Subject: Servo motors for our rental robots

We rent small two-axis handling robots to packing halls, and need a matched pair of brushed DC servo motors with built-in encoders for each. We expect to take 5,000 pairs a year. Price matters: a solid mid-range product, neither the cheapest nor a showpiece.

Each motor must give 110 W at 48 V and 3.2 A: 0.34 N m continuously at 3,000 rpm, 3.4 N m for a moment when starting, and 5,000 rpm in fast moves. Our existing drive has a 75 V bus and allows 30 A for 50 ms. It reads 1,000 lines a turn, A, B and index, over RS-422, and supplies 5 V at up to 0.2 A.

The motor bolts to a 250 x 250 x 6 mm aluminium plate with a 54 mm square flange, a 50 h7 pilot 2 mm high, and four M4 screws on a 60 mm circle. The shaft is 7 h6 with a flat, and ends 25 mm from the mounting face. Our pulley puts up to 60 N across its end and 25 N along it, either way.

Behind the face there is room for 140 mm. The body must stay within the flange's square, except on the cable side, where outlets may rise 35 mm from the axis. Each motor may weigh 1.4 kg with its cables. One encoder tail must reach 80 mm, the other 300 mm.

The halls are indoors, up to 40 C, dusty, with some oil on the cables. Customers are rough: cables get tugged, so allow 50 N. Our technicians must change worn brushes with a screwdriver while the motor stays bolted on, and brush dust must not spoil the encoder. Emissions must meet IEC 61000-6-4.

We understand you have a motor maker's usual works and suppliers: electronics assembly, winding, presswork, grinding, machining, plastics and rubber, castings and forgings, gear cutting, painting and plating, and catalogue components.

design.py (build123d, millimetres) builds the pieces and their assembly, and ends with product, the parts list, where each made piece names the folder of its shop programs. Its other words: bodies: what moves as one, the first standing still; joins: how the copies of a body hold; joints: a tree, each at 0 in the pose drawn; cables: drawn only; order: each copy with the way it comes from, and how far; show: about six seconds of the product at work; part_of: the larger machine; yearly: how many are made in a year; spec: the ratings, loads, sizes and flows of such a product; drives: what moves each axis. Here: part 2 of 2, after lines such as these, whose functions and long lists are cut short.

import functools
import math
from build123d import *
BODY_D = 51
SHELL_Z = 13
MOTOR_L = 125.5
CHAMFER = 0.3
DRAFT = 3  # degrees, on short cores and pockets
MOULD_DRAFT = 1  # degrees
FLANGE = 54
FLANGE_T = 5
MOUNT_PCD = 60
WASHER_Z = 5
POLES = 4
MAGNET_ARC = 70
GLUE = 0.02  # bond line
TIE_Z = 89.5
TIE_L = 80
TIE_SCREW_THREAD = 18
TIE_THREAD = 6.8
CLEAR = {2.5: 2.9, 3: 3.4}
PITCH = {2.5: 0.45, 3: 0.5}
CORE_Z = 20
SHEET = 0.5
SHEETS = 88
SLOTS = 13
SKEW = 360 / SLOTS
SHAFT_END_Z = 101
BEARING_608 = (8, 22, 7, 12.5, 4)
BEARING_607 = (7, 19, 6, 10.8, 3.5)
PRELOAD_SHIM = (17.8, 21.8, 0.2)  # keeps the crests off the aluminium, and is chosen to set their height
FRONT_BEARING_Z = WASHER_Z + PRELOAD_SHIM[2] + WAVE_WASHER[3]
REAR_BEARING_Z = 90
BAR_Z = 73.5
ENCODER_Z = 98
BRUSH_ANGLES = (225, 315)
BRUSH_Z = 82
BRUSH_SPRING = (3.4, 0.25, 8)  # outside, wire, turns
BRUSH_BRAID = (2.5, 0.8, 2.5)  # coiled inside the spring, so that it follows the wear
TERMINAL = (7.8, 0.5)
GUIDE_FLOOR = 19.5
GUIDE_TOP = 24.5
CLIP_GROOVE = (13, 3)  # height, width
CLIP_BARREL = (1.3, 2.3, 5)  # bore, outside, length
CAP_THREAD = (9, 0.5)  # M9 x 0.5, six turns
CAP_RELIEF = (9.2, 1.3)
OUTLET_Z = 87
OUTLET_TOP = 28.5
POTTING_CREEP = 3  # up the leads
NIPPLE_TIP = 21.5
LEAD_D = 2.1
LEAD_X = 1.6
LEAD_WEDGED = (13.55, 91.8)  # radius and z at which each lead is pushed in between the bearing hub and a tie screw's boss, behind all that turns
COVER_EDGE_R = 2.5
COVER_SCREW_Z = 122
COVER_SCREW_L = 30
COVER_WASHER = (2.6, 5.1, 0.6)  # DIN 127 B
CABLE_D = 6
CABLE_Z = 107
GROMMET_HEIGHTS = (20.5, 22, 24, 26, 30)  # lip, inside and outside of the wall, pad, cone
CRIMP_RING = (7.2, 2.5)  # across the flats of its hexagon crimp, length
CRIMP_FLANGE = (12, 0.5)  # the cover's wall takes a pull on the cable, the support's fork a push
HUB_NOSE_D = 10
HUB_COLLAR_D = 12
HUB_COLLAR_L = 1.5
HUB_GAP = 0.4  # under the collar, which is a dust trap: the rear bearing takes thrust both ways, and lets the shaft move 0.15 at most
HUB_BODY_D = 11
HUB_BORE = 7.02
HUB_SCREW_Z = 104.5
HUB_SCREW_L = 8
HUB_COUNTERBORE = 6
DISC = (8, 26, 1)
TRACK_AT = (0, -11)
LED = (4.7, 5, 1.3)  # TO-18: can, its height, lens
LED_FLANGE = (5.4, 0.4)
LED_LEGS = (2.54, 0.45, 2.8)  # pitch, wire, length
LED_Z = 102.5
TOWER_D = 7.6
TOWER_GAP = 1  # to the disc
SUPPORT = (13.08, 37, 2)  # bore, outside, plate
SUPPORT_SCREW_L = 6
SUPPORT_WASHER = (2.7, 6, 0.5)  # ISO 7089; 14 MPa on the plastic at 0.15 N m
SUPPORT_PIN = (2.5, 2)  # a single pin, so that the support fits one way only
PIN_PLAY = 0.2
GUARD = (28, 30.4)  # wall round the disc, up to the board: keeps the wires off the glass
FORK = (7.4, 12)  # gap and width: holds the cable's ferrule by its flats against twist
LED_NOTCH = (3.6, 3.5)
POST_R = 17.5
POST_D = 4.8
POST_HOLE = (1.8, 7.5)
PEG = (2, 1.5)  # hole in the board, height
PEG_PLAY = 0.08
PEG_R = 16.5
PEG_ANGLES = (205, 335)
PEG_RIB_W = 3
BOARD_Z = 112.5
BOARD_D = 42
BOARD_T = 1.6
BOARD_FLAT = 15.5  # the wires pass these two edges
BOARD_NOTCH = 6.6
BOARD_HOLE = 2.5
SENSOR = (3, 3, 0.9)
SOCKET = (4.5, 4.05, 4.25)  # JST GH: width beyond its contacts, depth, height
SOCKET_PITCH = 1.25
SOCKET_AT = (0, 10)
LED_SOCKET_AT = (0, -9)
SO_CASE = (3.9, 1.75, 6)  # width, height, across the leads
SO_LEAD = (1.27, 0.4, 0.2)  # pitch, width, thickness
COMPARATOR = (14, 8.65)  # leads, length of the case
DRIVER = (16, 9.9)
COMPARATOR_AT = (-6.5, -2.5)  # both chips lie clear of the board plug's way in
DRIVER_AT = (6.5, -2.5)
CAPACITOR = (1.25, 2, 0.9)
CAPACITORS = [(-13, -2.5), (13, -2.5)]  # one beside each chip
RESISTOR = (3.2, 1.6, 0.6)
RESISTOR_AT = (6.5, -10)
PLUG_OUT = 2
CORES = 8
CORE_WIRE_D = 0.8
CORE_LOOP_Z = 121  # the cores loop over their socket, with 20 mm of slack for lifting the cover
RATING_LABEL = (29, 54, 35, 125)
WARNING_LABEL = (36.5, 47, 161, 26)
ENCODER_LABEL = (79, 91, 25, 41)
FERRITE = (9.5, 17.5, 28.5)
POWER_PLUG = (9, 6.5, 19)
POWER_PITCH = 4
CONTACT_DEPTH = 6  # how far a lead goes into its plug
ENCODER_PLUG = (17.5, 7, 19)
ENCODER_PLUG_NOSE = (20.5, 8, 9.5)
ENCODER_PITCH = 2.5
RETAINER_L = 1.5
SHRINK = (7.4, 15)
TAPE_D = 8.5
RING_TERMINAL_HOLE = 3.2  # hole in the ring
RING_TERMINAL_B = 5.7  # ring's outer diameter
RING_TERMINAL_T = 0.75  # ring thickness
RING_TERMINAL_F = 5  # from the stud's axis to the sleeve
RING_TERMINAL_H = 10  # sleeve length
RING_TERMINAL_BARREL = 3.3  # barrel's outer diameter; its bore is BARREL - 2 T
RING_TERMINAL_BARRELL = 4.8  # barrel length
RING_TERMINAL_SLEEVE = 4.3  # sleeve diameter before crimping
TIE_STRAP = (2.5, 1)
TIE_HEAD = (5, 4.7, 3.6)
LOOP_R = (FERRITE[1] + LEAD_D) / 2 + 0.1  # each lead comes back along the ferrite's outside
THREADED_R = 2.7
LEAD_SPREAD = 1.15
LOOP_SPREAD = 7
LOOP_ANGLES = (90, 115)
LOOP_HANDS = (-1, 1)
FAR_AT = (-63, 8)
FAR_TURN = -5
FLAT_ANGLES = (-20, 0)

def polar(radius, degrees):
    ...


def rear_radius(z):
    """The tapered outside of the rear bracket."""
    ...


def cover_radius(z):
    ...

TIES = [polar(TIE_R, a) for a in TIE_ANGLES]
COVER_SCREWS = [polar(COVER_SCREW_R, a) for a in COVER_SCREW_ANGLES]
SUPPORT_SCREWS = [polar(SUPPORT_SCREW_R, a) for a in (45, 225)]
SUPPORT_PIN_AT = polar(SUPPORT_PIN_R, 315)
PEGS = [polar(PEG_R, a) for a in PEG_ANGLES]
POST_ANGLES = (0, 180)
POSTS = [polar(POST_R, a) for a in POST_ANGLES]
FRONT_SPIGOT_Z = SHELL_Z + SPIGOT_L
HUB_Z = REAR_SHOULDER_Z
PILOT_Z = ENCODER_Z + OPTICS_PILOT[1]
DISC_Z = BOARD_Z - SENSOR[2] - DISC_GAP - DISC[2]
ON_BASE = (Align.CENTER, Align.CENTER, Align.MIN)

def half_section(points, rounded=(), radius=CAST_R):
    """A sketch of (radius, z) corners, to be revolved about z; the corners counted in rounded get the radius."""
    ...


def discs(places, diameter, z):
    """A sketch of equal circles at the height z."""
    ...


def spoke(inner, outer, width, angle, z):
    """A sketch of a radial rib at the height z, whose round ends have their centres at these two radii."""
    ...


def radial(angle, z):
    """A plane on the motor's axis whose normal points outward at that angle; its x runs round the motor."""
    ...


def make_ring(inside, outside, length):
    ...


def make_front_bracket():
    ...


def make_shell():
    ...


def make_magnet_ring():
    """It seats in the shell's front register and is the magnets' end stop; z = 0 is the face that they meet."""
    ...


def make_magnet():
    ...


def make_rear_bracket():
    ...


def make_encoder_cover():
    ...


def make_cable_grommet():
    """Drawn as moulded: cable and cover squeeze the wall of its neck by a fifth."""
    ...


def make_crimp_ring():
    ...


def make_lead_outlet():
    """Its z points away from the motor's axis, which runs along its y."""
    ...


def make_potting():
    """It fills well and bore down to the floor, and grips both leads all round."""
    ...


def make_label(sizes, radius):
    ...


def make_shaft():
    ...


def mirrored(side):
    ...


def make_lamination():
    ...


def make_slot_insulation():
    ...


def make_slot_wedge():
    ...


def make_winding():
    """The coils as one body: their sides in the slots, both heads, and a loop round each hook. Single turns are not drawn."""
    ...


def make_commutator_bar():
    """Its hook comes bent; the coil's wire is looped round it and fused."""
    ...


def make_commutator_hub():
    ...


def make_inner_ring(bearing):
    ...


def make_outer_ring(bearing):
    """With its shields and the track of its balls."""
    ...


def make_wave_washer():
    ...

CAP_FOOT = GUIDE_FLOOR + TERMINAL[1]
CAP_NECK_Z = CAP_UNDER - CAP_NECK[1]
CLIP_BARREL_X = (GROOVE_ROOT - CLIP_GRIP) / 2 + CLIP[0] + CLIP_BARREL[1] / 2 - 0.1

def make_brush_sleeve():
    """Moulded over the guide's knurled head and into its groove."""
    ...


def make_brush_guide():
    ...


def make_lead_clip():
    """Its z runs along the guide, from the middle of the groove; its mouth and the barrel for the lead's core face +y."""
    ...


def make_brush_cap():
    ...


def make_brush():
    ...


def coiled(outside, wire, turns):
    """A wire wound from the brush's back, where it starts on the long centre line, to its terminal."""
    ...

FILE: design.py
def make_brush_spring():
    return coiled(*BRUSH_SPRING)


def make_brush_braid():
    return coiled(*BRUSH_BRAID)


def make_brush_terminal():
    with BuildPart() as terminal:
        extrude(discs([(0, 0)], TERMINAL[0], GUIDE_FLOOR), amount=TERMINAL[1])
    return terminal.part


# ---------------------------------------------------------------- encoder


def hub_outline():
    """Corners (radius, z) of the hub's outside, from its nose."""
    collar, seat, pilot = PILOT_Z + HUB_GAP - HUB_Z, DISC_Z - HUB_Z, DISC[0] / 2 - GLUE
    return [(HUB_NOSE_D / 2 - 0.2, 0), (HUB_NOSE_D / 2, 0.2), (HUB_NOSE_D / 2, collar), (HUB_COLLAR_D / 2, collar), (HUB_COLLAR_D / 2, collar + HUB_COLLAR_L),
            (HUB_BODY_D / 2, collar + HUB_COLLAR_L), (HUB_BODY_D / 2, seat), (pilot, seat), (pilot, seat + DISC[2] - 0.2), (pilot - 0.2, seat + DISC[2])]


HUB_L = DISC_Z + DISC[2] - HUB_Z
HUB_BORE_L = SHAFT_END_Z + 0.5 - HUB_Z


def make_encoder_hub():
    with BuildPart() as hub:
        revolve(half_section([*hub_outline(), (HUB_COUNTERBORE / 2, HUB_L), (HUB_COUNTERBORE / 2, HUB_SCREW_Z - HUB_Z), (CLEAR[3] / 2, HUB_SCREW_Z - HUB_Z), (CLEAR[3] / 2, HUB_BORE_L),
                              (HUB_BORE / 2, HUB_BORE_L), (HUB_BORE / 2, CHAMFER), (HUB_BORE / 2 + CHAMFER, 0)]), Axis.Z)
    return hub.part


def led_notch():
    with BuildPart() as notch:
        with BuildSketch():
            with Locations(TRACK_AT):
                Rectangle(LED_NOTCH[0], SUPPORT[1] / 2, align=(Align.CENTER, Align.MAX))
        extrude(amount=LED_NOTCH[1], taper=DRAFT)
    return notch.part


TOWER_H = DISC_Z - TOWER_GAP - ENCODER_Z
GUARD_H = BOARD_Z - ENCODER_Z
FORK_Y = GROMMET_HEIGHTS[0] - CRIMP_FLANGE[1] - 0.05


def make_optics_support():
    (bore, outside, plate), guard, led = SUPPORT, GUARD[1] / 2, LED_Z + LED_FLANGE[1] - ENCODER_Z
    rise, draft = GUARD_H - plate, MOULD_DRAFT / 2 + 0.1
    with BuildPart() as support:
        with BuildSketch():
            Circle(outside / 2)
            with Locations(*POSTS, *SUPPORT_SCREWS):
                Circle(SUPPORT_WASHER[1] / 2 + 0.2)
            Rectangle(FORK[1] + 1, FORK_Y + CHAMFER, align=(Align.CENTER, Align.MIN))
        extrude(amount=plate)
        # guard, with the board's posts, the ribs of its pegs and the cable's fork on the outside
        extrude(discs([(0, 0)], GUARD[1], GUARD_H), amount=-rise, taper=-draft)
        for angles, radius, width in ((POST_ANGLES, POST_R, POST_D), (PEG_ANGLES, PEG_R, PEG_RIB_W)):
            for angle in angles:
                extrude(spoke(guard - 2, radius, width, angle, GUARD_H), amount=-rise, taper=-draft)
        with BuildSketch(Plane.XY.offset(plate)):
            with Locations(*[(side * (FORK[0] + FORK[1]) / 4, FORK_Y) for side in (-1, 1)]):
                Rectangle((FORK[1] - FORK[0]) / 2, FORK_Y - guard + 3, align=(Align.CENTER, Align.MAX))
        extrude(amount=rise, taper=draft)
        extrude(discs([(0, 0)], GUARD[0], GUARD_H), amount=-rise, taper=draft, mode=Mode.SUBTRACT)
        extrude(discs([TRACK_AT], TOWER_D, TOWER_H), amount=plate - TOWER_H, taper=-MOULD_DRAFT)
        # bore for the bracket's pilot, the pin, and the board's pegs
        revolve(half_section([(0, 0), (bore / 2 + CHAMFER, 0), (bore / 2, CHAMFER), (bore / 2, plate), (0, plate)]), Axis.Z, mode=Mode.SUBTRACT)
        extrude(discs([SUPPORT_PIN_AT], SUPPORT_PIN[0] - PIN_PLAY, 0), amount=-SUPPORT_PIN[1], taper=MOULD_DRAFT)
        extrude(discs(PEGS, PEG[0] - PEG_PLAY, GUARD_H), amount=PEG[1])
        chamfer(support.edges().group_by(Axis.Z)[-1], CHAMFER)
        extrude(discs(POSTS, POST_HOLE[0], GUARD_H), amount=-POST_HOLE[1], taper=0.5, mode=Mode.SUBTRACT)
        extrude(discs(POSTS, 2.8, 0), amount=GUARD_H - POST_HOLE[1] - 1.5, taper=MOULD_DRAFT, mode=Mode.SUBTRACT)
        extrude(discs(SUPPORT_SCREWS, CLEAR[2.5], 0), amount=plate, mode=Mode.SUBTRACT)
        # the LED goes in from below, up to its flange; its wires leave through a notch
        extrude(discs([TRACK_AT], LED_FLANGE[0] + 0.2, led), amount=-led, taper=-MOULD_DRAFT, mode=Mode.SUBTRACT)
        extrude(discs([TRACK_AT], LED[0] + 0.05, TOWER_H), amount=led - TOWER_H, taper=-0.5, mode=Mode.SUBTRACT)
        add(led_notch(), mode=Mode.SUBTRACT)
    return support.part


def make_led():
    (can, high, lens), (flange, thick), (pitch, wire, legs) = LED, LED_FLANGE, LED_LEGS
    with BuildPart() as led:
        with BuildSketch(Plane.XZ):
            with BuildLine():
                Polyline((0, high + lens), (0, 0), (flange / 2, 0), (flange / 2, thick), (can / 2, thick), (can / 2, high), (can / 2 - CHAMFER, high))
                TangentArc((0, high + lens), (can / 2 - CHAMFER, high), tangent=(1, 0))
            make_face()
        revolve(axis=Axis.Z)
        extrude(discs([(-pitch / 2, 0), (pitch / 2, 0)], wire, 0), amount=-legs)
    return led.part


def board_outline():
    with BuildSketch() as outline:
        Circle(BOARD_D / 2)
        Rectangle(2 * BOARD_D, 2 * BOARD_FLAT, mode=Mode.INTERSECT)
        with Locations(*COVER_SCREWS):
            Circle(BOARD_NOTCH / 2, mode=Mode.SUBTRACT)
    return outline.sketch


def make_encoder_board():
    with BuildPart() as board:
        extrude(board_outline(), amount=BOARD_T)
        for places, diameter in ((POSTS, BOARD_HOLE), (PEGS, PEG[0])):
            extrude(discs(places, diameter, 0), amount=BOARD_T, mode=Mode.SUBTRACT)
    return board.part


def make_photo_sensor():
    with BuildPart() as sensor:
        Box(*SENSOR, align=(Align.CENTER, Align.CENTER, Align.MAX))
    return sensor.part


def make_chip(leads, length):
    """In an SO case; its leads stand on the board at z = 0."""
    (wide, high, across), (pitch, lead, thick) = SO_CASE, SO_LEAD
    knee, shoulder = wide / 2 + 0.3, high / 2
    side = [(knee, shoulder - thick), (knee, 0), (across / 2, 0), (across / 2, thick), (knee + thick, thick), (knee + thick, shoulder)]
    with BuildPart() as chip:
        with Locations((0, 0, 0.15)):
            Box(length, wide, high - 0.15, align=ON_BASE)
        for k in range(leads // 2):
            with BuildSketch(Plane.YZ.offset((k - (leads / 2 - 1) / 2) * pitch)):
                Polygon(*side, *[(-y, z) for y, z in reversed(side)], align=None)
            extrude(amount=lead / 2, both=True)
    return chip.part


def make_block(sizes):
    """A resistor or capacitor, soldered by its ends."""
    with BuildPart() as block:
        Box(*sizes, align=ON_BASE)
    return block.part


SOCKET_ROOM = (1.6, 3.2, 0.5, 3.75)  # width beyond the contacts, depth, floor, roof
LATCH = (1.6, 0.35, 0.3)  # width, arm, barb
CONTACT_Z = 1.6


def make_socket(ways):
    """Its mouth faces -y; a window in the roof takes the plug's latch, and so keys it."""
    span, mouth, (beyond, deep, floor, roof) = (ways - 1) * SOCKET_PITCH, -SOCKET[1] / 2, SOCKET_ROOM
    with BuildPart() as socket:
        Box(span + SOCKET[0], *SOCKET[1:], align=ON_BASE)
        with Locations((0, mouth, floor)):
            Box(span + beyond + 0.1, deep, roof - floor, align=(Align.CENTER, Align.MIN, Align.MIN), mode=Mode.SUBTRACT)
        with Locations((0, mouth + 0.7, roof)):
            Box(LATCH[0] + 0.2, 1.5, SOCKET[2], align=(Align.CENTER, Align.MIN, Align.MIN), mode=Mode.SUBTRACT)
    return socket.part


def make_plug(ways):
    """The latch is an arm that runs back from its nose, and that a fingertip presses down."""
    (beyond, deep, floor, roof), (wide, arm, barb) = SOCKET_ROOM, LATCH
    mouth, body, top = -SOCKET[1] / 2, 2 * CONTACT_Z - floor, roof - 0.02
    nose, tail, catch = mouth + deep, mouth - PLUG_OUT, mouth + 0.72
    with BuildPart() as plug:
        with Locations((0, nose, floor + 0.02)):
            Box((ways - 1) * SOCKET_PITCH + beyond, nose - tail, body - floor - 0.02, align=(Align.CENTER, Align.MAX, Align.MIN))
        with BuildSketch(Plane.YZ):
            Polygon((nose, body), (nose, top), (catch + 1.2, top), (catch + 0.2, roof + barb), (catch, roof + barb), (catch, top), (tail, top), (tail, top - arm),
                    (nose - arm, top - arm), (nose - arm, body), align=None)
        extrude(amount=wide / 2, both=True)
    return plug.part


# ---------------------------------------------------------------- screws and harness

SCREW_HEADS = {"pan": {2.2: (4.2, 1.8), 2.5: (5, 2.1), 3: (5.6, 2.4)}, "cap": {3: (5.5, 3)}}  # diameter, height


def make_screw(kind, size, length):
    across, high = SCREW_HEADS[kind][size]
    with BuildPart() as screw:
        revolve(half_section([(0, -length), (size * 0.38, -length), (size / 2, size * 0.12 - length), (size / 2, 0), (across / 2, 0), (across / 2, high), (0, high)],
                             rounded=(5,), radius=high * (0.55 if kind == "pan" else 0.1)), Axis.Z)
        with BuildSketch(Plane.XY.offset(high)):
            if kind == "pan":
                for turn in (0, 90):
                    Rectangle(across * 0.52, across * 0.13, rotation=turn)
            else:
                RegularPolygon(1.25, 6, major_radius=False)
        extrude(amount=-0.55 * high, mode=Mode.SUBTRACT)
    return screw.part


def make_ferrite():
    bore, outside, length = FERRITE
    with BuildPart() as ferrite:
        Cylinder(outside / 2, length)
        Cylinder(bore / 2, length, mode=Mode.SUBTRACT)
        chamfer(ferrite.edges().filter_by(GeomType.CIRCLE), 0.5)
    return ferrite.part


def bundle(more):
    """The outline round the ferrite and the two leads that lie along it."""
    core, leads, reach = FERRITE[1] / 2 + more, LEAD_D + 0.4 + more, LOOP_R - LEAD_D / 2 - 0.1
    touch = math.degrees(math.acos((core - leads) / reach))
    with BuildSketch() as outline:
        Circle(core)
        with Locations((reach, 0)):
            Circle(leads)
        Polygon(*mirrored([polar(core, -touch), (reach + polar(leads, touch)[0], -polar(leads, touch)[1])]), align=None)
    return outline.sketch


def make_cable_tie():
    wide, thick = TIE_STRAP
    with BuildPart() as tie:
        with BuildSketch():
            add(bundle(thick))
            add(bundle(0), mode=Mode.SUBTRACT)
        extrude(amount=wide / 2, both=True)
        with Locations((LOOP_R + LEAD_D / 2 + 0.5, 0, 0)):
            Box(TIE_HEAD[2], TIE_HEAD[0], TIE_HEAD[1], align=(Align.MIN, Align.CENTER, Align.CENTER))
    return tie.part


def make_power_plug():
    """The leads come in at z = 0; a barb holds it in its socket."""
    wide, high, length = POWER_PLUG
    with BuildPart() as plug:
        with BuildSketch():
            RectangleRounded(wide, high, 1.5)
        extrude(amount=length)
        chamfer(plug.faces().sort_by(Axis.Z)[-1].edges(), 0.5)
        with BuildSketch(Plane.YZ):
            Polygon((high / 2, length - 7), (high / 2 + 1.1, length - 7), (high / 2 + 1.1, length - 6), (high / 2, length - 3), align=None)
        extrude(amount=1.5, both=True)
        for z, way in ((0, CONTACT_DEPTH), (length, -10)):
            with BuildSketch(Plane.XY.offset(z)):
                with GridLocations(POWER_PITCH, 1, 2, 1):
                    RectangleRounded(3.1, 3.4, 0.5)
            extrude(amount=way, mode=Mode.SUBTRACT)
    return plug.part


def core_ways():
    with BuildSketch() as ways:
        with GridLocations(ENCODER_PITCH, ENCODER_PITCH, 5, 2):
            Rectangle(1.7, 1.7)
    return ways.sketch


def make_encoder_plug():
    """Ten ways in two rows; the cores come in at z = 0."""
    (wide, high, length), nose = ENCODER_PLUG, ENCODER_PLUG_NOSE
    with BuildPart() as plug:
        Box(wide, high, length - nose[2], align=ON_BASE)
        with Locations((0, 0, length - nose[2])):
            Box(*nose, align=ON_BASE)
        fillet(plug.edges().filter_by(Axis.Z), 0.6)
        with Locations((0, 0, length)):
            Box(nose[0] - 2, nose[1] - 2, 2 * (nose[2] - 2), mode=Mode.SUBTRACT)
            with Locations((-nose[0] / 4, nose[1] / 2, 0), (nose[0] / 6, nose[1] / 2, 0)):
                Box(1.2, 3, 4, mode=Mode.SUBTRACT)  # key slots
        with BuildSketch(Plane.XY.offset(length - nose[2] + 2)):
            with GridLocations(ENCODER_PITCH, ENCODER_PITCH, 5, 2):
                Rectangle(0.64, 0.64)
        extrude(amount=5)
        extrude(core_ways(), amount=CONTACT_DEPTH, mode=Mode.SUBTRACT)
    return plug.part


def make_plug_retainer():
    with BuildPart() as retainer:
        with BuildSketch():
            RectangleRounded(ENCODER_PLUG[0] - 1.5, ENCODER_PLUG[1] - 1, 0.6)
            add(core_ways(), mode=Mode.SUBTRACT)
        extrude(amount=-RETAINER_L)
    return retainer.part


def make_ring_terminal_terminal():
    with BuildPart() as terminal:
        with BuildSketch():
            Circle(RING_TERMINAL_B / 2)
            with Locations((RING_TERMINAL_F / 2 - 0.1, 0)):
                Rectangle(RING_TERMINAL_F - 0.2, 0.85 * RING_TERMINAL_BARREL)  # the neck, which runs into the barrel
            Circle(RING_TERMINAL_HOLE / 2, mode=Mode.SUBTRACT)
        extrude(amount=RING_TERMINAL_T)
        with BuildSketch(Plane.YZ.offset(RING_TERMINAL_F - 0.8)):
            with Locations((0, RING_TERMINAL_BARREL / 2)):
                Circle(RING_TERMINAL_BARREL / 2)
                Circle(RING_TERMINAL_BARREL / 2 - RING_TERMINAL_T, mode=Mode.SUBTRACT)
        extrude(amount=RING_TERMINAL_BARRELL)
    return terminal.part


def make_ring_terminal_sleeve():
    with BuildPart() as sleeve:
        with BuildSketch(Plane.YZ.offset(RING_TERMINAL_F)):
            with Locations((0, RING_TERMINAL_BARREL / 2)):
                Circle(RING_TERMINAL_SLEEVE / 2)
                Circle(RING_TERMINAL_BARREL / 2 + 0.03, mode=Mode.SUBTRACT)
        extrude(amount=RING_TERMINAL_H)
        fillet(sleeve.edges().filter_by(GeomType.CIRCLE).group_by(Axis.X)[-1].sort_by(SortBy.RADIUS)[-1], 0.2)
    return sleeve.part


# ---------------------------------------------------------------- places

LEAN = math.degrees(math.atan((FLANGE / 2 - cover_radius(MOTOR_L - COVER_EDGE_R)) / (MOTOR_L - COVER_EDGE_R - FLANGE_T)))
LYING = Pos(0, FLANGE_T, 0) * Rot(-LEAN, 0, 0) * Plane((0, -FLANGE_T, FLANGE / 2), x_dir=(-1, 0, 0), z_dir=(0, 1, 0)).location
MOTORS = [LYING, Pos(*FAR_AT) * Rot(0, 0, FAR_TURN) * LYING]
BRUSHES = [motor * radial(angle, BRUSH_Z).location for motor in MOTORS for angle in BRUSH_ANGLES]
CLIPS = [brush * Pos(0, 0, CLIP_GROOVE[0]) * Rot(0, flip, 0) for brush, flip in zip(BRUSHES, (180, 0) * len(MOTORS))]  # each barrel lies on the side toward a tie screw
OUTLETS = [motor * radial(90, OUTLET_Z).location for motor in MOTORS]
GLANDS = [motor * radial(90, CABLE_Z).location for motor in MOTORS]


def aimed(origin, toward, across=(0, 0, 1)):
    """A place at origin whose z points at toward, with its x as near to across as may be."""
    way = (Vector(toward) - Vector(origin)).normalized()
    return Plane(origin, x_dir=Vector(across) - way * way.dot(Vector(across)), z_dir=way).location


# Where the harness lies; each z runs from the motor toward the free end
FERRITES = [aimed((-25, 84, 65), (-53, 77, 69)), aimed((-67, 60, 61), (-69, 30, 61))]
POWER_PLUGS = [aimed((-62, 87, 75), (-71, 99, 65), (1, 1, 0)), aimed((-86, 29, 49), (-95, 46, 46))]
SHRINKS = [aimed((-65, 60, 91), (-80, 58, 92)), aimed((-58, 219, 20), (-44, 222, 12))]
ENCODER_PLUGS = [aimed((-76, 64, 81), (-62, 54, 76), (-6, -8, -1)), aimed((-37, 209, 11), (-55, 208, 11), (0, -3, 5))]
RINGS = [aimed((-83, 55, 89), (-80, 43, 79), (1, -1, 0)), aimed((-29, 208, 9), (-15, 212, 5), (0, -1, 1))]
STUDS = [ring * Pos(0, 0, RING_TERMINAL_F + RING_TERMINAL_H) * Rot(0, 90, 0) * Pos(0, 0, -RING_TERMINAL_BARREL / 2) for ring in RINGS]


def each(z=0, places=((0, 0),), angle=0):
    """The same places in both motors."""
    return [motor * Pos(x, y, z) * Rot(0, 0, angle) for motor in MOTORS for x, y in places]


def round_axis(z, count, first=0):
    return [motor * Pos(0, 0, z) * Rot(0, 0, first + 360 * k / count) for motor in MOTORS for k in range(count)]


if __name__ == "__main__":
    def copies(piece, places):
        return [place * piece for place in places]

    assembly = Compound(children=[
        *copies(make_front_bracket(), MOTORS),  # Front bracket
        *copies(make_shell(), each(SHELL_Z)),  # Shell
        *copies(make_rear_bracket(), MOTORS),  # Rear bracket
        *copies(make_encoder_cover(), MOTORS),  # Encoder cover
        *copies(make_magnet(), round_axis(CORE_Z, POLES, (360 / POLES - MAGNET_ARC) / 2)),  # Magnet
        *copies(make_magnet_ring(), each(CORE_Z)),  # Magnet ring
        *copies(make_screw("pan", 3, TIE_L), each(TIE_Z, TIES)),  # Tie screw
        *copies(make_ring(*COVER_WASHER), each(COVER_SCREW_Z, COVER_SCREWS)),  # Cover washer
        *copies(make_screw("pan", 2.5, COVER_SCREW_L), each(COVER_SCREW_Z + COVER_WASHER[2], COVER_SCREWS)),  # Cover screw
        *copies(make_shaft(), [motor * Rot(0, 0, angle) for motor, angle in zip(MOTORS, FLAT_ANGLES)]),  # Shaft
        *copies(make_lamination(), [motor * Pos(0, 0, CORE_Z + k * SHEET) * Rot(0, 0, SKEW * (k + 0.5) / SHEETS) for motor in MOTORS for k in range(SHEETS)]),  # Lamination
        *copies(make_slot_insulation(), each(CORE_Z)),  # Slot insulation
        *copies(make_winding(), each(CORE_Z)),  # Winding
        *copies(make_slot_wedge(), round_axis(CORE_Z, SLOTS)),  # Slot wedge
        *copies(make_commutator_hub(), each(BAR_Z)),  # Commutator hub
        *copies(make_commutator_bar(), round_axis(BAR_Z, SLOTS)),  # Commutator bar
        *copies(make_ring(*PRELOAD_SHIM), each(WASHER_Z)),  # Preload shim
        *copies(make_wave_washer(), each(WASHER_Z + PRELOAD_SHIM[2])),  # Wave washer
        *copies(make_inner_ring(BEARING_608), each(FRONT_BEARING_Z)),  # Front bearing inner ring
        *copies(make_outer_ring(BEARING_608), each(FRONT_BEARING_Z)),  # Front bearing outer ring
        *copies(make_inner_ring(BEARING_607), each(REAR_BEARING_Z)),  # Rear bearing inner ring
        *copies(make_outer_ring(BEARING_607), each(REAR_BEARING_Z)),  # Rear bearing outer ring
        *copies(make_brush_sleeve(), BRUSHES),  # Brush sleeve
        *copies(make_brush_guide(), BRUSHES),  # Brush guide
        *copies(make_brush(), BRUSHES),  # Brush
        *copies(make_brush_spring(), BRUSHES),  # Brush spring
        *copies(make_brush_braid(), BRUSHES),  # Brush braid
        *copies(make_brush_terminal(), BRUSHES),  # Brush terminal
        *copies(make_brush_cap(), BRUSHES),  # Brush cap
        *copies(make_lead_clip(), CLIPS),  # Lead clip
        *copies(make_lead_outlet(), OUTLETS),  # Lead outlet
        *copies(make_potting(), OUTLETS),  # Potting
        *copies(make_optics_support(), each(ENCODER_Z)),  # Optics support
        *copies(make_ring(*SUPPORT_WASHER), each(ENCODER_Z + SUPPORT[2], SUPPORT_SCREWS)),  # Support washer
        *copies(make_screw("pan", 2.5, SUPPORT_SCREW_L), each(ENCODER_Z + SUPPORT[2] + SUPPORT_WASHER[2], SUPPORT_SCREWS)),  # Support screw
        *copies(make_led(), each(LED_Z, [TRACK_AT])),  # Encoder LED
        *copies(make_encoder_hub(), each(HUB_Z)),  # Encoder hub
        *copies(make_ring(*DISC), each(DISC_Z)),  # Code disc
        *copies(make_screw("cap", 3, HUB_SCREW_L), each(HUB_SCREW_Z)),  # Hub screw
        *copies(make_encoder_board(), each(BOARD_Z)),  # Encoder board
        *copies(make_photo_sensor(), each(BOARD_Z, [TRACK_AT])),  # Photo sensor
        *copies(make_chip(*COMPARATOR), each(BOARD_Z + BOARD_T, [COMPARATOR_AT])),  # Comparator
        *copies(make_chip(*DRIVER), each(BOARD_Z + BOARD_T, [DRIVER_AT])),  # Line driver
        *copies(make_block(CAPACITOR), each(BOARD_Z + BOARD_T, CAPACITORS)),  # Bypass capacitor
        *copies(make_block(RESISTOR), each(BOARD_Z + BOARD_T, [RESISTOR_AT])),  # Lamp resistor
        *copies(make_socket(CORES), each(BOARD_Z + BOARD_T, [SOCKET_AT])),  # Board socket
        *copies(make_plug(CORES), each(BOARD_Z + BOARD_T, [SOCKET_AT])),  # Board plug
        *copies(make_socket(2), each(BOARD_Z + BOARD_T, [LED_SOCKET_AT])),  # LED socket
        *copies(make_plug(2), each(BOARD_Z + BOARD_T, [LED_SOCKET_AT])),  # LED plug
        *copies(make_screw("pan", 2.2, 6.5), each(BOARD_Z + BOARD_T, POSTS)),  # Board screw
        *copies(make_cable_grommet(), MOTORS),  # Cable grommet
        *copies(make_crimp_ring(), [gland * Pos(0, 0, GROMMET_HEIGHTS[0] - CRIMP_RING[1]) for gland in GLANDS]),  # Crimp ring
        *copies(make_label(RATING_LABEL, lambda z: BODY_D / 2), each(RATING_LABEL[0], angle=RATING_LABEL[2])),  # Rating label
        *copies(make_label(WARNING_LABEL, lambda z: BODY_D / 2), each(WARNING_LABEL[0], angle=WARNING_LABEL[2])),  # Warning label
        *copies(make_label(ENCODER_LABEL, rear_radius), each(ENCODER_LABEL[0], angle=ENCODER_LABEL[2])),  # Encoder label
        *copies(make_ferrite(), FERRITES),  # Ferrite
        FERRITES[1] * Rot(0, 0, LOOP_ANGLES[1]) * make_cable_tie(),  # Cable tie-1
        *copies(make_power_plug(), POWER_PLUGS),  # Power plug
        *copies(make_ring(CABLE_D, *SHRINK), SHRINKS),  # Shrink sleeve
        *copies(make_encoder_plug(), ENCODER_PLUGS),  # Encoder plug
        *copies(make_plug_retainer(), ENCODER_PLUGS),  # Plug retainer
        *copies(make_ring_terminal_terminal(), STUDS),  # Shield terminal
        *copies(make_ring_terminal_sleeve(), STUDS),  # Terminal sleeve
    ])


# ---------------------------------------------------------------- cables


def point(place, *xyz):
    return [round(v, 3) for v in (place * Pos(*xyz)).position]


def way(place, *xyz):
    return [round(v, 6) for v in (place * Pos(*xyz)).position - place.position]


def on(place, xyz, heading):
    """A point of a cable and its heading there, given in a piece's frame."""
    return point(place, *xyz), way(place, *heading)


def cable(d, finish, *stations):
    """A station is a point with its heading, or a bare point, where the cable heads from the station before to the one after."""
    points = [Vector(s[0] if len(s) == 2 else s) for s in stations]
    through = []
    for k, station in enumerate(stations):
        before, after = points[k] - points[max(k - 1, 0)], points[min(k + 1, len(points) - 1)] - points[k]
        heading = Vector(station[1]) if len(station) == 2 else sum((v.normalized() for v in (before, after) if v.length), Vector())
        through.append(["stators", list(points[k]), [round(v, 4) for v in heading.normalized()]])
    return {"d": d, "finish": finish, "through": through}


UP, DOWN = (0, 0, 1), (0, 0, -1)
LEADS_ASTRAY = [([], [(-51, 80, 71)]), ([(-58, 89, 64)], [(-73, 35, 58), (-79, 27, 54)])]  # before and after the ferrite
ENCODER_RUNS = [[(-4, 105, 63), (-17, 100, 65), (-31, 95, 67), (-50, 76, 78)],
                [(-57, 116, 60), (-67, 112, 57), (-92, 103, 46), (-111, 88, 35), (-130, 71, 21), (-135, 49, 12), (-124, 39, 8), (-116, 52, 8), (-119, 95, 14),
                 (-121, 135, 25), (-107, 156, 28), (-94, 184, 30), (-84, 206, 30), (-72, 215, 25)]]
TAPED = slice(-5, -1)
CORE_COLOURS = ("red", "black", "blue", "brown", "green", "purple", "white", "yellow")


def power_lead(m, side, finish):
    """From the clip on its brush guide round the bearing hub, out through the potting, twice through the ferrite, to the plug."""
    motor, ferrite, half = MOTORS[m], FERRITES[m], FERRITE[2] / 2
    hand = side * LOOP_HANDS[m]
    first, second, loop = polar(THREADED_R, LOOP_ANGLES[m] + hand * 135), polar(THREADED_R, LOOP_ANGLES[m] + hand * 45), LOOP_ANGLES[m] + hand * LOOP_SPREAD
    before, after = ([tuple(Vector(p) + Vector(0, 0, side * LEAD_SPREAD)) for p in part] for part in LEADS_ASTRAY[m])
    clip, (radius, wedged) = CLIPS[2 * m + (side > 0)], LEAD_WEDGED
    x, y = polar(radius + 0.2, 35)
    return cable(LEAD_D, finish,
                 on(clip, (CLIP_BARREL_X, CLIP_BARREL[2] / 2, 0), (0, 1, 0)), on(motor, (side * radius, 0, wedged), (0, 1, 0.25)), on(motor, (side * x, y, wedged), (-side * y, x, -1)),
                 *[on(OUTLETS[m], (-side * LEAD_X, 0, z), UP) for z in (NIPPLE_TIP - 1, OUTLET_TOP + POTTING_CREEP)],
                 *before, on(ferrite, (*first, -half), UP), on(ferrite, (*first, half - 1), UP),
                 on(ferrite, (*polar(LOOP_R, loop), half - 1), DOWN), on(ferrite, (*polar(LOOP_R, loop), 1 - half), DOWN),
                 on(ferrite, (*second, 1 - half), UP), on(ferrite, (*second, half), UP), *after, *[on(POWER_PLUGS[m], (side * POWER_PITCH / 2, 0, z), UP) for z in (0, CONTACT_DEPTH)])


def encoder_wiring(m):
    motor, jacket_end = MOTORS[m], GROMMET_HEIGHTS[0] - CRIMP_RING[1]
    wires = [cable(CABLE_D, "dark grey rubber", on(GLANDS[m], (0, 0, jacket_end), UP), on(GLANDS[m], (0, 0, GROMMET_HEIGHTS[-1]), UP), *ENCODER_RUNS[m],
                   on(SHRINKS[m], (0, 0, 0), UP), on(SHRINKS[m], (0, 0, SHRINK[1]), UP))]
    past_board, contact_z, tail = BOARD_FLAT + 0.6, BOARD_Z + BOARD_T + CONTACT_Z, SOCKET[1] / 2 + PLUG_OUT
    bend = (CORE_LOOP_Z - contact_z) / 2
    for k, colour in enumerate(CORE_COLOURS):
        x, (column, row) = (k - (CORES - 1) / 2) * SOCKET_PITCH, divmod(k, 2)
        wires.append(cable(CORE_WIRE_D, f"{colour} plastic", on(motor, (x * 0.4, jacket_end + 1, CABLE_Z + row - 0.5), (0, -1, 0)), on(motor, (x * 0.65, past_board, BOARD_Z - 2), UP),
                           on(motor, (x * 0.8, past_board, CORE_LOOP_Z - 4), UP), on(motor, (x, past_board - 4, CORE_LOOP_Z), (0, -1, 0)), on(motor, (x, SOCKET_AT[1] - tail, CORE_LOOP_Z), (0, -1, 0)),
                           on(motor, (x, SOCKET_AT[1] - tail - bend, contact_z + bend), DOWN), on(motor, (x, SOCKET_AT[1] - tail, contact_z), (0, 1, 0))))
        wires.append(cable(CORE_WIRE_D, f"{colour} plastic", on(SHRINKS[m], (*polar(1.6, 45 * k), SHRINK[1]), UP),
                           *[on(ENCODER_PLUGS[m], ((column - 2) * ENCODER_PITCH, (row - 0.5) * ENCODER_PITCH, z), UP) for z in (-RETAINER_L, CONTACT_DEPTH)]))
    for side, colour in ((-1, "red"), (1, "black")):
        leg, x, low = side * LED_LEGS[0] / 2, side * SOCKET_PITCH / 2, LED_Z - LED_LEGS[2] + 0.3
        wires.append(cable(CORE_WIRE_D, f"{colour} plastic", on(motor, (leg, TRACK_AT[1], low), (0, -1, 0)), on(motor, (leg * 0.8, 2 - past_board, low), (0, -1, 0)),
                           on(motor, (x, -past_board - 0.5, low + 3), UP), on(motor, (x, -past_board - 0.5, contact_z - 3), UP), on(motor, (x, LED_SOCKET_AT[1] - tail, contact_z), (0, 1, 0))))
    return wires + [cable(1.4, "black plastic", on(SHRINKS[m], (0, 0, SHRINK[1]), UP), on(RINGS[m], (0, 0, 0), UP), on(RINGS[m], (0, 0, RING_TERMINAL_H - 3), UP))]


# ---------------------------------------------------------------- joins and order, the same for both motors

COUNTS = {"Magnet": POLES, "Lamination": SHEETS, "Slot wedge": SLOTS, "Commutator bar": SLOTS, "Cover screw": len(COVER_SCREWS), "Cover washer": len(COVER_SCREWS), "Tie screw": 2, "Support screw": 2, "Support washer": 2, "Board screw": 2, "Bypass capacitor": len(CAPACITORS),
          **dict.fromkeys(("Brush sleeve", "Brush guide", "Brush", "Brush spring", "Brush braid", "Brush terminal", "Brush cap", "Lead clip"), len(BRUSH_ANGLES))}
ROTOR = ("Shaft", "Lamination", "Slot insulation", "Winding", "Slot wedge", "Commutator hub", "Commutator bar", "Front bearing inner ring", "Rear bearing inner ring",
         "Encoder hub", "Code disc", "Hub screw")
SIDES = ("near", "far")


def of(m, *pieces):
    """The copies of these pieces in motor m."""
    return [f"{piece}-{m * COUNTS.get(piece, 1) + k + 1}" for piece in pieces for k in range(COUNTS.get(piece, 1))]


def joins(m):
    to_one = [("Magnet", "Shell", "glue"), ("Magnet ring", "Shell", "glue"), ("Lamination", "Shaft", "press"), ("Commutator hub", "Shaft", "press"),  # both seats are knurled
              ("Slot insulation", "Lamination", "glue"),  # it is fused to every sheet
              ("Winding", "Slot insulation", "glue"), ("Slot wedge", "Winding", "glue"),  # by the varnish
              ("Commutator bar", "Winding", "weld"),  # fused in the hook
              ("Front bearing inner ring", "Shaft", "press"), ("Rear bearing inner ring", "Shaft", "press"), ("Rear bearing outer ring", "Rear bracket", "glue"),
              ("Brush sleeve", "Rear bracket", "glue"), ("Lead outlet", "Rear bracket", "glue"), ("Potting", "Lead outlet", "glue"),
              ("Encoder LED", "Optics support", "glue"), ("Code disc", "Encoder hub", "glue"),
              ("Photo sensor", "Encoder board", "solder"), ("Board socket", "Encoder board", "solder"), ("LED socket", "Encoder board", "solder"),
              ("Comparator", "Encoder board", "solder"), ("Line driver", "Encoder board", "solder"), ("Bypass capacitor", "Encoder board", "solder"), ("Lamp resistor", "Encoder board", "solder"),
              ("Board plug", "Board socket", "snap"), ("LED plug", "LED socket", "snap"),
              ("Hub screw", "Shaft", "glue"), ("Tie screw", "Front bracket", "glue"), ("Support screw", "Rear bracket", "glue"), ("Cover screw", "Rear bracket", "glue"),  # thread locker, which a driver breaks
              ("Rating label", "Shell", "glue"), ("Warning label", "Shell", "glue"), ("Encoder label", "Rear bracket", "glue")]
    sheets, guides = of(m, "Lamination"), of(m, "Brush guide")
    pairs = [(sheets[1:], sheets, "glue"), (of(m, "Brush sleeve"), guides, "overmould"), (of(m, "Lead clip"), guides, "clamp")]  # the sheets by their self-bonding varnish
    return [[copy, of(m, holder)[0], how] for piece, holder, how in to_one for copy in of(m, piece)] + [[*pair, how] for first, second, how in pairs for pair in zip(first, second)]

def order(m):
    rear, front, top, bottom = way(MOTORS[m], *UP), way(MOTORS[m], *DOWN), way(OUTLETS[m], *UP), way(OUTLETS[m], *DOWN)

    def put(pieces, side=None, travel=0, **more):
        names = [f"@{SIDES[m]} {pieces[1:]}"] if pieces[0] == "@" else of(m, *pieces.split(", "))
        return {"put": names, **({"from": side, "travel": travel} if side else {}), **more}

    def group(name, *steps):
        return {"group": f"{SIDES[m]} {name}", "steps": list(steps)}

    def into_holders(*pieces):
        return [{"put": [of(m, piece)[k] for piece in pieces], "from": way(BRUSHES[2 * m + k], *UP), "travel": 25} for k in range(len(BRUSH_ANGLES))]

    return [
        *[group(f"holder {k + 1}", {"put": [guide]}, {"put": [sleeve], "from": way(BRUSHES[2 * m + k], *DOWN), "travel": 18})  # the sleeve is moulded on
          for k, (guide, sleeve) in enumerate(zip(of(m, "Brush guide"), of(m, "Brush sleeve")))],
        group("core", *[{"put": [sheet], "from": rear, "travel": 2} for sheet in of(m, "Lamination")]),  # on the skew mandrel
        group("armature", put("Shaft"), put("@core", rear, 85),
              put("Slot insulation", in_place="poured"),  # sprayed as powder and fused
              put("Commutator hub, Commutator bar", rear, 32), put("Winding", in_place="wound"),
              put("Slot wedge", in_place="threaded"),  # pushed along the skewed slots
              put("Front bearing inner ring, Front bearing outer ring", front, 42), put("Rear bearing inner ring, Rear bearing outer ring", rear, 15)),
        group("field", put("Shell"), put("Magnet ring", front, 15), put("Magnet", rear, 55)),
        group("front end", put("Front bracket"), put("Preload shim", rear, 15), put("Wave washer", rear, 15)),
        group("optics", put("Optics support"), put("Encoder LED", front, 15)),
        group("code wheel", put("Encoder hub"), put("Code disc", rear, 5)),
        group("board", put("Encoder board"), put("Photo sensor", front, 5), put("Comparator, Line driver, Bypass capacitor, Lamp resistor", rear, 5), put("Board socket, LED socket", rear, 5)),
        group("cable end", put("Cable grommet"), put("Crimp ring", bottom, 5)),
        put("Rear bracket", UP, 60), *[put(f"@holder {k + 1}", way(BRUSHES[2 * m + k], *UP), 25) for k in range(len(BRUSH_ANGLES))], put("Lead outlet", top, 10),
        put("Lead clip", front, 25), put("Potting", in_place="poured"),  # it cures while the bracket is still empty
        put("@armature", front, 45), put("@field", front, 95), put("@front end", front, 45), put("Tie screw", rear, 95),
        *into_holders("Brush", "Brush spring", "Brush braid", "Brush terminal"), *into_holders("Brush cap"),
        put("@optics", rear, 10), put("Support washer", rear, 20), put("Support screw", rear, 25), put("@code wheel", rear, 20), put("Hub screw", rear, 20),
        put("@board", rear, 10), put("Board screw", rear, 12), put("LED plug", bottom, 4), put("Board plug", bottom, 4), put("@cable end", rear, 20),
        put("Encoder cover", rear, 30), put("Cover washer", rear, 5), put("Cover screw", rear, 35),
        put("Rating label", top, 30), put("Warning label", way(MOTORS[m], -1, 0, 0), 3), put("Encoder label", top, 20)]


def harness_order():
    """These are threaded or crimped on the cables."""
    steps = [{"put": of(m, *pieces), "from": UP, "travel": 3} for pieces in (["Ferrite"], ["Power plug"], ["Encoder plug", "Plug retainer"], ["Shrink sleeve"], ["Shield terminal", "Terminal sleeve"]) for m in (1, 0)]
    return [*steps[:2], {"put": ["Cable tie-1"], "in_place": "tied"}, *steps[2:]]


def made(folder, material, finish, **more):
    return {"folder": folder, "material": material, "finish": finish, **more}


def bought(name, material, finish, grams, **more):
    return {"bought": name, "material": material, "finish": finish, "grams": grams, **more}


def thread(male, d, pitch, start, end):
    return {"male": male, "d": d, "pitch": pitch, "from": list(start), "to": list(end)}


BRUSH_UNIT = "motor carbon brush 2.5 x 7 x 8, copper-graphite, 3.5 A steady, 30 A for 50 ms, with spring and cap"
COMMUTATOR_UNIT = "moulded hook commutator 16 x 9 x 16.5, 13 bars, 75 V, 10000 rpm"
ENCODER_PLUG_UNIT = "cable plug, 10 ways at 2.5 mm, keyed, with contacts and retainer, 50 V 2 A"
RING_UNIT = "crimp ring terminal M3, red, 0.5-1.5 mm2"

product = {
    "name": "Pair of brushed DC servo motors with encoder, 110 W, 48 V",
    "yearly": 5000,
    "part_of": "robot",
    "pieces": {
        # the turned pilot and mounting face stay bare
        "Front bracket": made("front_bracket", "aluminium A380", "black paint", threads=[thread(False, 3, PITCH[3], (*at, FRONT_SPIGOT_Z), (*at, FRONT_SPIGOT_Z - TIE_THREAD)) for at in TIES]),
        "Shell": made("shell", "mild steel S235", "black paint"),
        "Rear bracket": made("rear_bracket", "aluminium A380", "black paint"),
        "Encoder cover": made("encoder_cover", "zinc", "black paint"),
        "Shaft": made("shaft", "steel C45", "bright steel"),
        "Lamination": made("lamination", "electrical steel M400-50A", "grey steel"),
        "Magnet ring": made("magnet_ring", "PBT-GF30 V0", "black plastic"),
        "Brush sleeve": made("brush_sleeve", "PBT-GF30 V0", "black plastic"),
        "Brush guide": made("brush_guide", "brass C360", "brass", threads=[thread(False, *CAP_THREAD, (0, 0, GUIDE_TOP), (0, 0, GUIDE_FLOOR + CAP_RELIEF[1]))]),
        "Brush cap": made("brush_cap", "bakelite", "black plastic", threads=[thread(True, *CAP_THREAD, (0, 0, CAP_FOOT), (0, 0, CAP_NECK_Z))]),
        "Lead outlet": made("lead_outlet", "PBT-GF30 V0", "black plastic"),
        "Cable grommet": made("cable_grommet", "rubber NBR", "dark grey rubber"),
        "Optics support": made("optics_support", "PBT-GF30 V0", "black plastic"),
        "Encoder hub": made("encoder_hub", "aluminium 6061-T6", "aluminium"),
        "Encoder board": made("encoder_board", "FR4", "green"),
        "Magnet": bought("samarium-cobalt arc magnet R17.5 / R21 x 44, 70 degrees, SmCo5, Br 0.92 T, unmagnetised", "samarium-cobalt", "dark grey", 30),
        "Commutator bar": bought(COMMUTATOR_UNIT, "copper", "copper", 0.66),
        "Commutator hub": bought(COMMUTATOR_UNIT, "glass-filled phenolic", "dark brown plastic", 2.3),
        "Winding": bought("enamelled copper wire 0.4, class F, wound to 13 coils of 23 turns and varnished, 48 V 3.2 A", "copper", "copper", 57),  # only the wire is bought; the maker winds it
        "Slot insulation": bought("epoxy resin coating powder, class F, fused on 0.2 thick", "epoxy resin", "#3f7f6f plastic", 3),
        "Slot wedge": bought("aramid slot wedge strip 3.3 x 0.5 x 44", "aramid paper", "#e6dcb4 plastic", 0.06, flexible=True),
        "Front bearing inner ring": {"bought": "BEARING 608"},
        "Front bearing outer ring": {"bought": "BEARING 608"},
        "Rear bearing inner ring": {"bought": "BEARING 607"},
        "Rear bearing outer ring": {"bought": "BEARING 607"},
        "Wave washer": bought("wave spring washer for bearing 608, 21.6 x 17.8 x 0.3, 30 N", "spring steel", "bright steel", 0.28, flexible=True),
        "Preload shim": bought("bearing shim 17.8 x 21.8 x 0.2, hardened steel", "steel", "bright steel", 0.19),
        "Brush": bought(BRUSH_UNIT, "copper-graphite", "black", 0.5),
        "Brush spring": bought(BRUSH_UNIT, "spring steel", "steel", 0.03, flexible=True),
        "Brush braid": bought(BRUSH_UNIT, "copper rope", "copper", 0.05, flexible=True),
        "Brush terminal": bought(BRUSH_UNIT, "brass", "brass", 0.2),
        "Lead clip": bought("brush holder terminal clip for a 9.2 groove, 8.8 free, spring temper, with crimp barrel for 0.75 mm2", "phosphor bronze", "tin", 0.3, flexible=True),
        "Potting": bought("white epoxy potting compound", "epoxy", "#e8e6d2 plastic", 0.4),
        "Code disc": bought("glass code disc 26 x 8 x 1, 1000 lines and index", "glass", "clear", 1.2),
        "Encoder LED": bought("point-source LED TO-18 with collimating lens, red 650 nm, 1.9 V 20 mA, 125 C, on two wires", "steel", "gold", 0.3),
        "Photo sensor": bought("six-channel phased photodiode array with mask for 1000 lines at R11 and amplifiers, 5 V 5 mA, 125 C, clear DFN-8", "epoxy", "dark grey plastic", 0.03),
        "Comparator": bought("quad comparator, push-pull with hysteresis, under 0.5 us, 5 V 1 mA, 125 C, SO-14", "epoxy", "black plastic", 0.13),
        "Line driver": bought("quad RS-422 line driver, type 26C31, 5 V, 125 C, SO-16", "epoxy", "black plastic", 0.15),
        "Bypass capacitor": bought("chip capacitor 100 nF, X7R, 50 V, 125 C, 0805", "ceramic", "#b89a6a plastic", 0.01),
        "Lamp resistor": bought("chip resistor 160 ohm, 0.25 W, 155 C, 1206", "ceramic", "black plastic", 0.01),
        "Board socket": bought("JST GH socket SM08B-GHS-TB, 8 ways, 50 V 1 A, 105 C", "nylon", "ivory plastic", 0.25),
        "Board plug": bought("JST GH plug GHR-08V-S with contacts, latched, 50 V 1 A, 105 C", "nylon", "white plastic", 0.15),
        "LED socket": bought("JST GH socket SM02B-GHS-TB, 2 ways, 50 V 1 A, 105 C", "nylon", "ivory plastic", 0.1),
        "LED plug": bought("JST GH plug GHR-02V-S with contacts, latched, 50 V 1 A, 105 C", "nylon", "white plastic", 0.05),
        "Crimp ring": bought("flanged ferrule for 6 mm cable, 12 x 2.5, crimped to a hexagon of 7.2", "steel", "zinc steel", 0.5),
        "Tie screw": bought(f"long pan head screw M3 x {TIE_L} with cross recess, A2-70", "stainless steel", "stainless steel", 4.3,
                            threads=[thread(True, 3, PITCH[3], (0, 0, TIE_SCREW_THREAD - TIE_L), (0, 0, -TIE_L))]),
        "Cover screw": {"bought": f"ISO7045 M2.5x{COVER_SCREW_L}"},
        "Cover washer": bought("spring lock washer M2.5, DIN 127 B, 2.6 x 5.1 x 0.6, captive on its screw", "spring steel", "zinc steel", 0.07),
        "Support screw": {"bought": f"ISO7045 M2.5x{SUPPORT_SCREW_L}"},
        "Support washer": {"bought": "ISO7089 M2.5"},
        "Hub screw": {"bought": f"ISO4762 M3x{HUB_SCREW_L}"},
        "Board screw": {"bought": "TAPPING 2.2x6.5"},
        "Rating label": bought("self-adhesive polyester label 56 x 25", "PET", "silver", 0.2, flexible=True),
        "Warning label": bought("self-adhesive polyester label 12 x 10.5", "PET", "#e2d650 plastic", 0.02, flexible=True),
        "Encoder label": bought("self-adhesive polyester label 18 x 12", "PET", "silver", 0.03, flexible=True),
        "Ferrite": bought("ferrite sleeve 17.5 x 9.5 x 28.5", "ferrite", "#3c4248 plastic", 24),
        "Cable tie": bought("cable tie 2.5 x 100, nylon, 80 N", "pa66", "natural white nylon", 0.3, flexible=True),
        "Power plug": bought("cable plug, 2 ways at 4 mm, keyed and latched, with contacts, 300 V, 10 A steady, 30 A for 50 ms", "nylon", "#e4e2d6 plastic", 1.6),
        "Shrink sleeve": bought("heat-shrink sleeve 9.5 / 4.8 x 15", "polyolefin", "dark grey rubber", 0.3, flexible=True),
        "Encoder plug": bought(ENCODER_PLUG_UNIT, "nylon", "white plastic", 3.5),
        "Plug retainer": bought(ENCODER_PLUG_UNIT, "nylon", "#b4a03c plastic", 0.2),
        "Shield terminal": bought(RING_UNIT, "copper, tinned", "tin", 0.42),
        "Terminal sleeve": bought(RING_UNIT, "pvc", "red plastic", 0.08),
    },
    "bodies": {"stators": of(0, "Front bracket"), **{f"{side} rotor": of(m, *ROTOR) for m, side in enumerate(SIDES)}},
    "joins": joins(0) + joins(1) + [["Cable tie-1", "Ferrite-2", "tie"]],
    "joints": [{"name": f"{side} shaft", "type": "hinge", "on": "stators", "moves": f"{side} rotor", "at": point(motor, 0, 0, FRONT_BEARING_Z + BEARING_608[2] / 2), "axis": way(motor, *DOWN)}
               for side, motor in zip(SIDES, MOTORS)],
    "drives": [{"joint": f"{side} shaft", "by": [of(m, "Magnet")[0], *of(m, "Winding")], "rated": 0.34, "peak": 3.4, "speed": 3000 * 6, "brake": False} for m, side in enumerate(SIDES)],
    # Supply of each motor, from its servo drive outside; the drive fuses and limits both rails, and its stop circuit cuts the armature's. The case is earthed through its flange.
    #   Armature rail: PWM from a 75 V bus. It gives 48 V and 3.2 A at the rated point, 72 V at 5000 rpm, and with a hot winding 30 A up to 900 rpm.
    #     Power plug, red and blue leads of 0.75 mm2, clip, brush guide, terminal, braid, brush, commutator, winding.
    #     The drive allows 30 A for 50 ms within 3.2 A rms: such a pulse warms a lead by 0.4 K, a plug's contact by 8 K, a brush by 10 K and the winding by 4 K.
    #   Encoder rail: 5 V, 0.13 A. Encoder plug, red and black cores, board plug and socket, board; from there through the lamp resistor and the LED's socket, plug and two wires to the LED.
    #   Signals: photo sensor, comparator, line driver; then A, B and index as three RS-422 pairs on the other six cores, to the drive's counter. The shield ends in the ring terminal.
    "cables": [*[power_lead(m, side, finish) for m in (0, 1) for side, finish in ((1, "#c8304a plastic"), (-1, "#2446c0 plastic"))], *encoder_wiring(0), *encoder_wiring(1),
               cable(TAPE_D, "dark grey rubber", *ENCODER_RUNS[1][TAPED])],  # tape wound round the far cable
    "order": order(0) + order(1) + harness_order(),
    "show": [{"move": {"near shaft": 720}, "seconds": 1.5}, {"move": {"far shaft": -720}, "seconds": 1.5}, {"move": {"near shaft": 630, "far shaft": -630}, "seconds": 0.7},
             {"move": {"near shaft": 0, "far shaft": 0}, "seconds": 2.3}],
    "spec": {"grams": 2 * 1200, "volts": 48, "watts": 2 * 110, "mates": [[copy, f"PCD {MOUNT_PCD}"] for m in (0, 1) for copy in of(m, "Front bracket")],
             "loads": [{"joint": f"{side} shaft", "newton_metres": 3.4} for side in SIDES]},
}
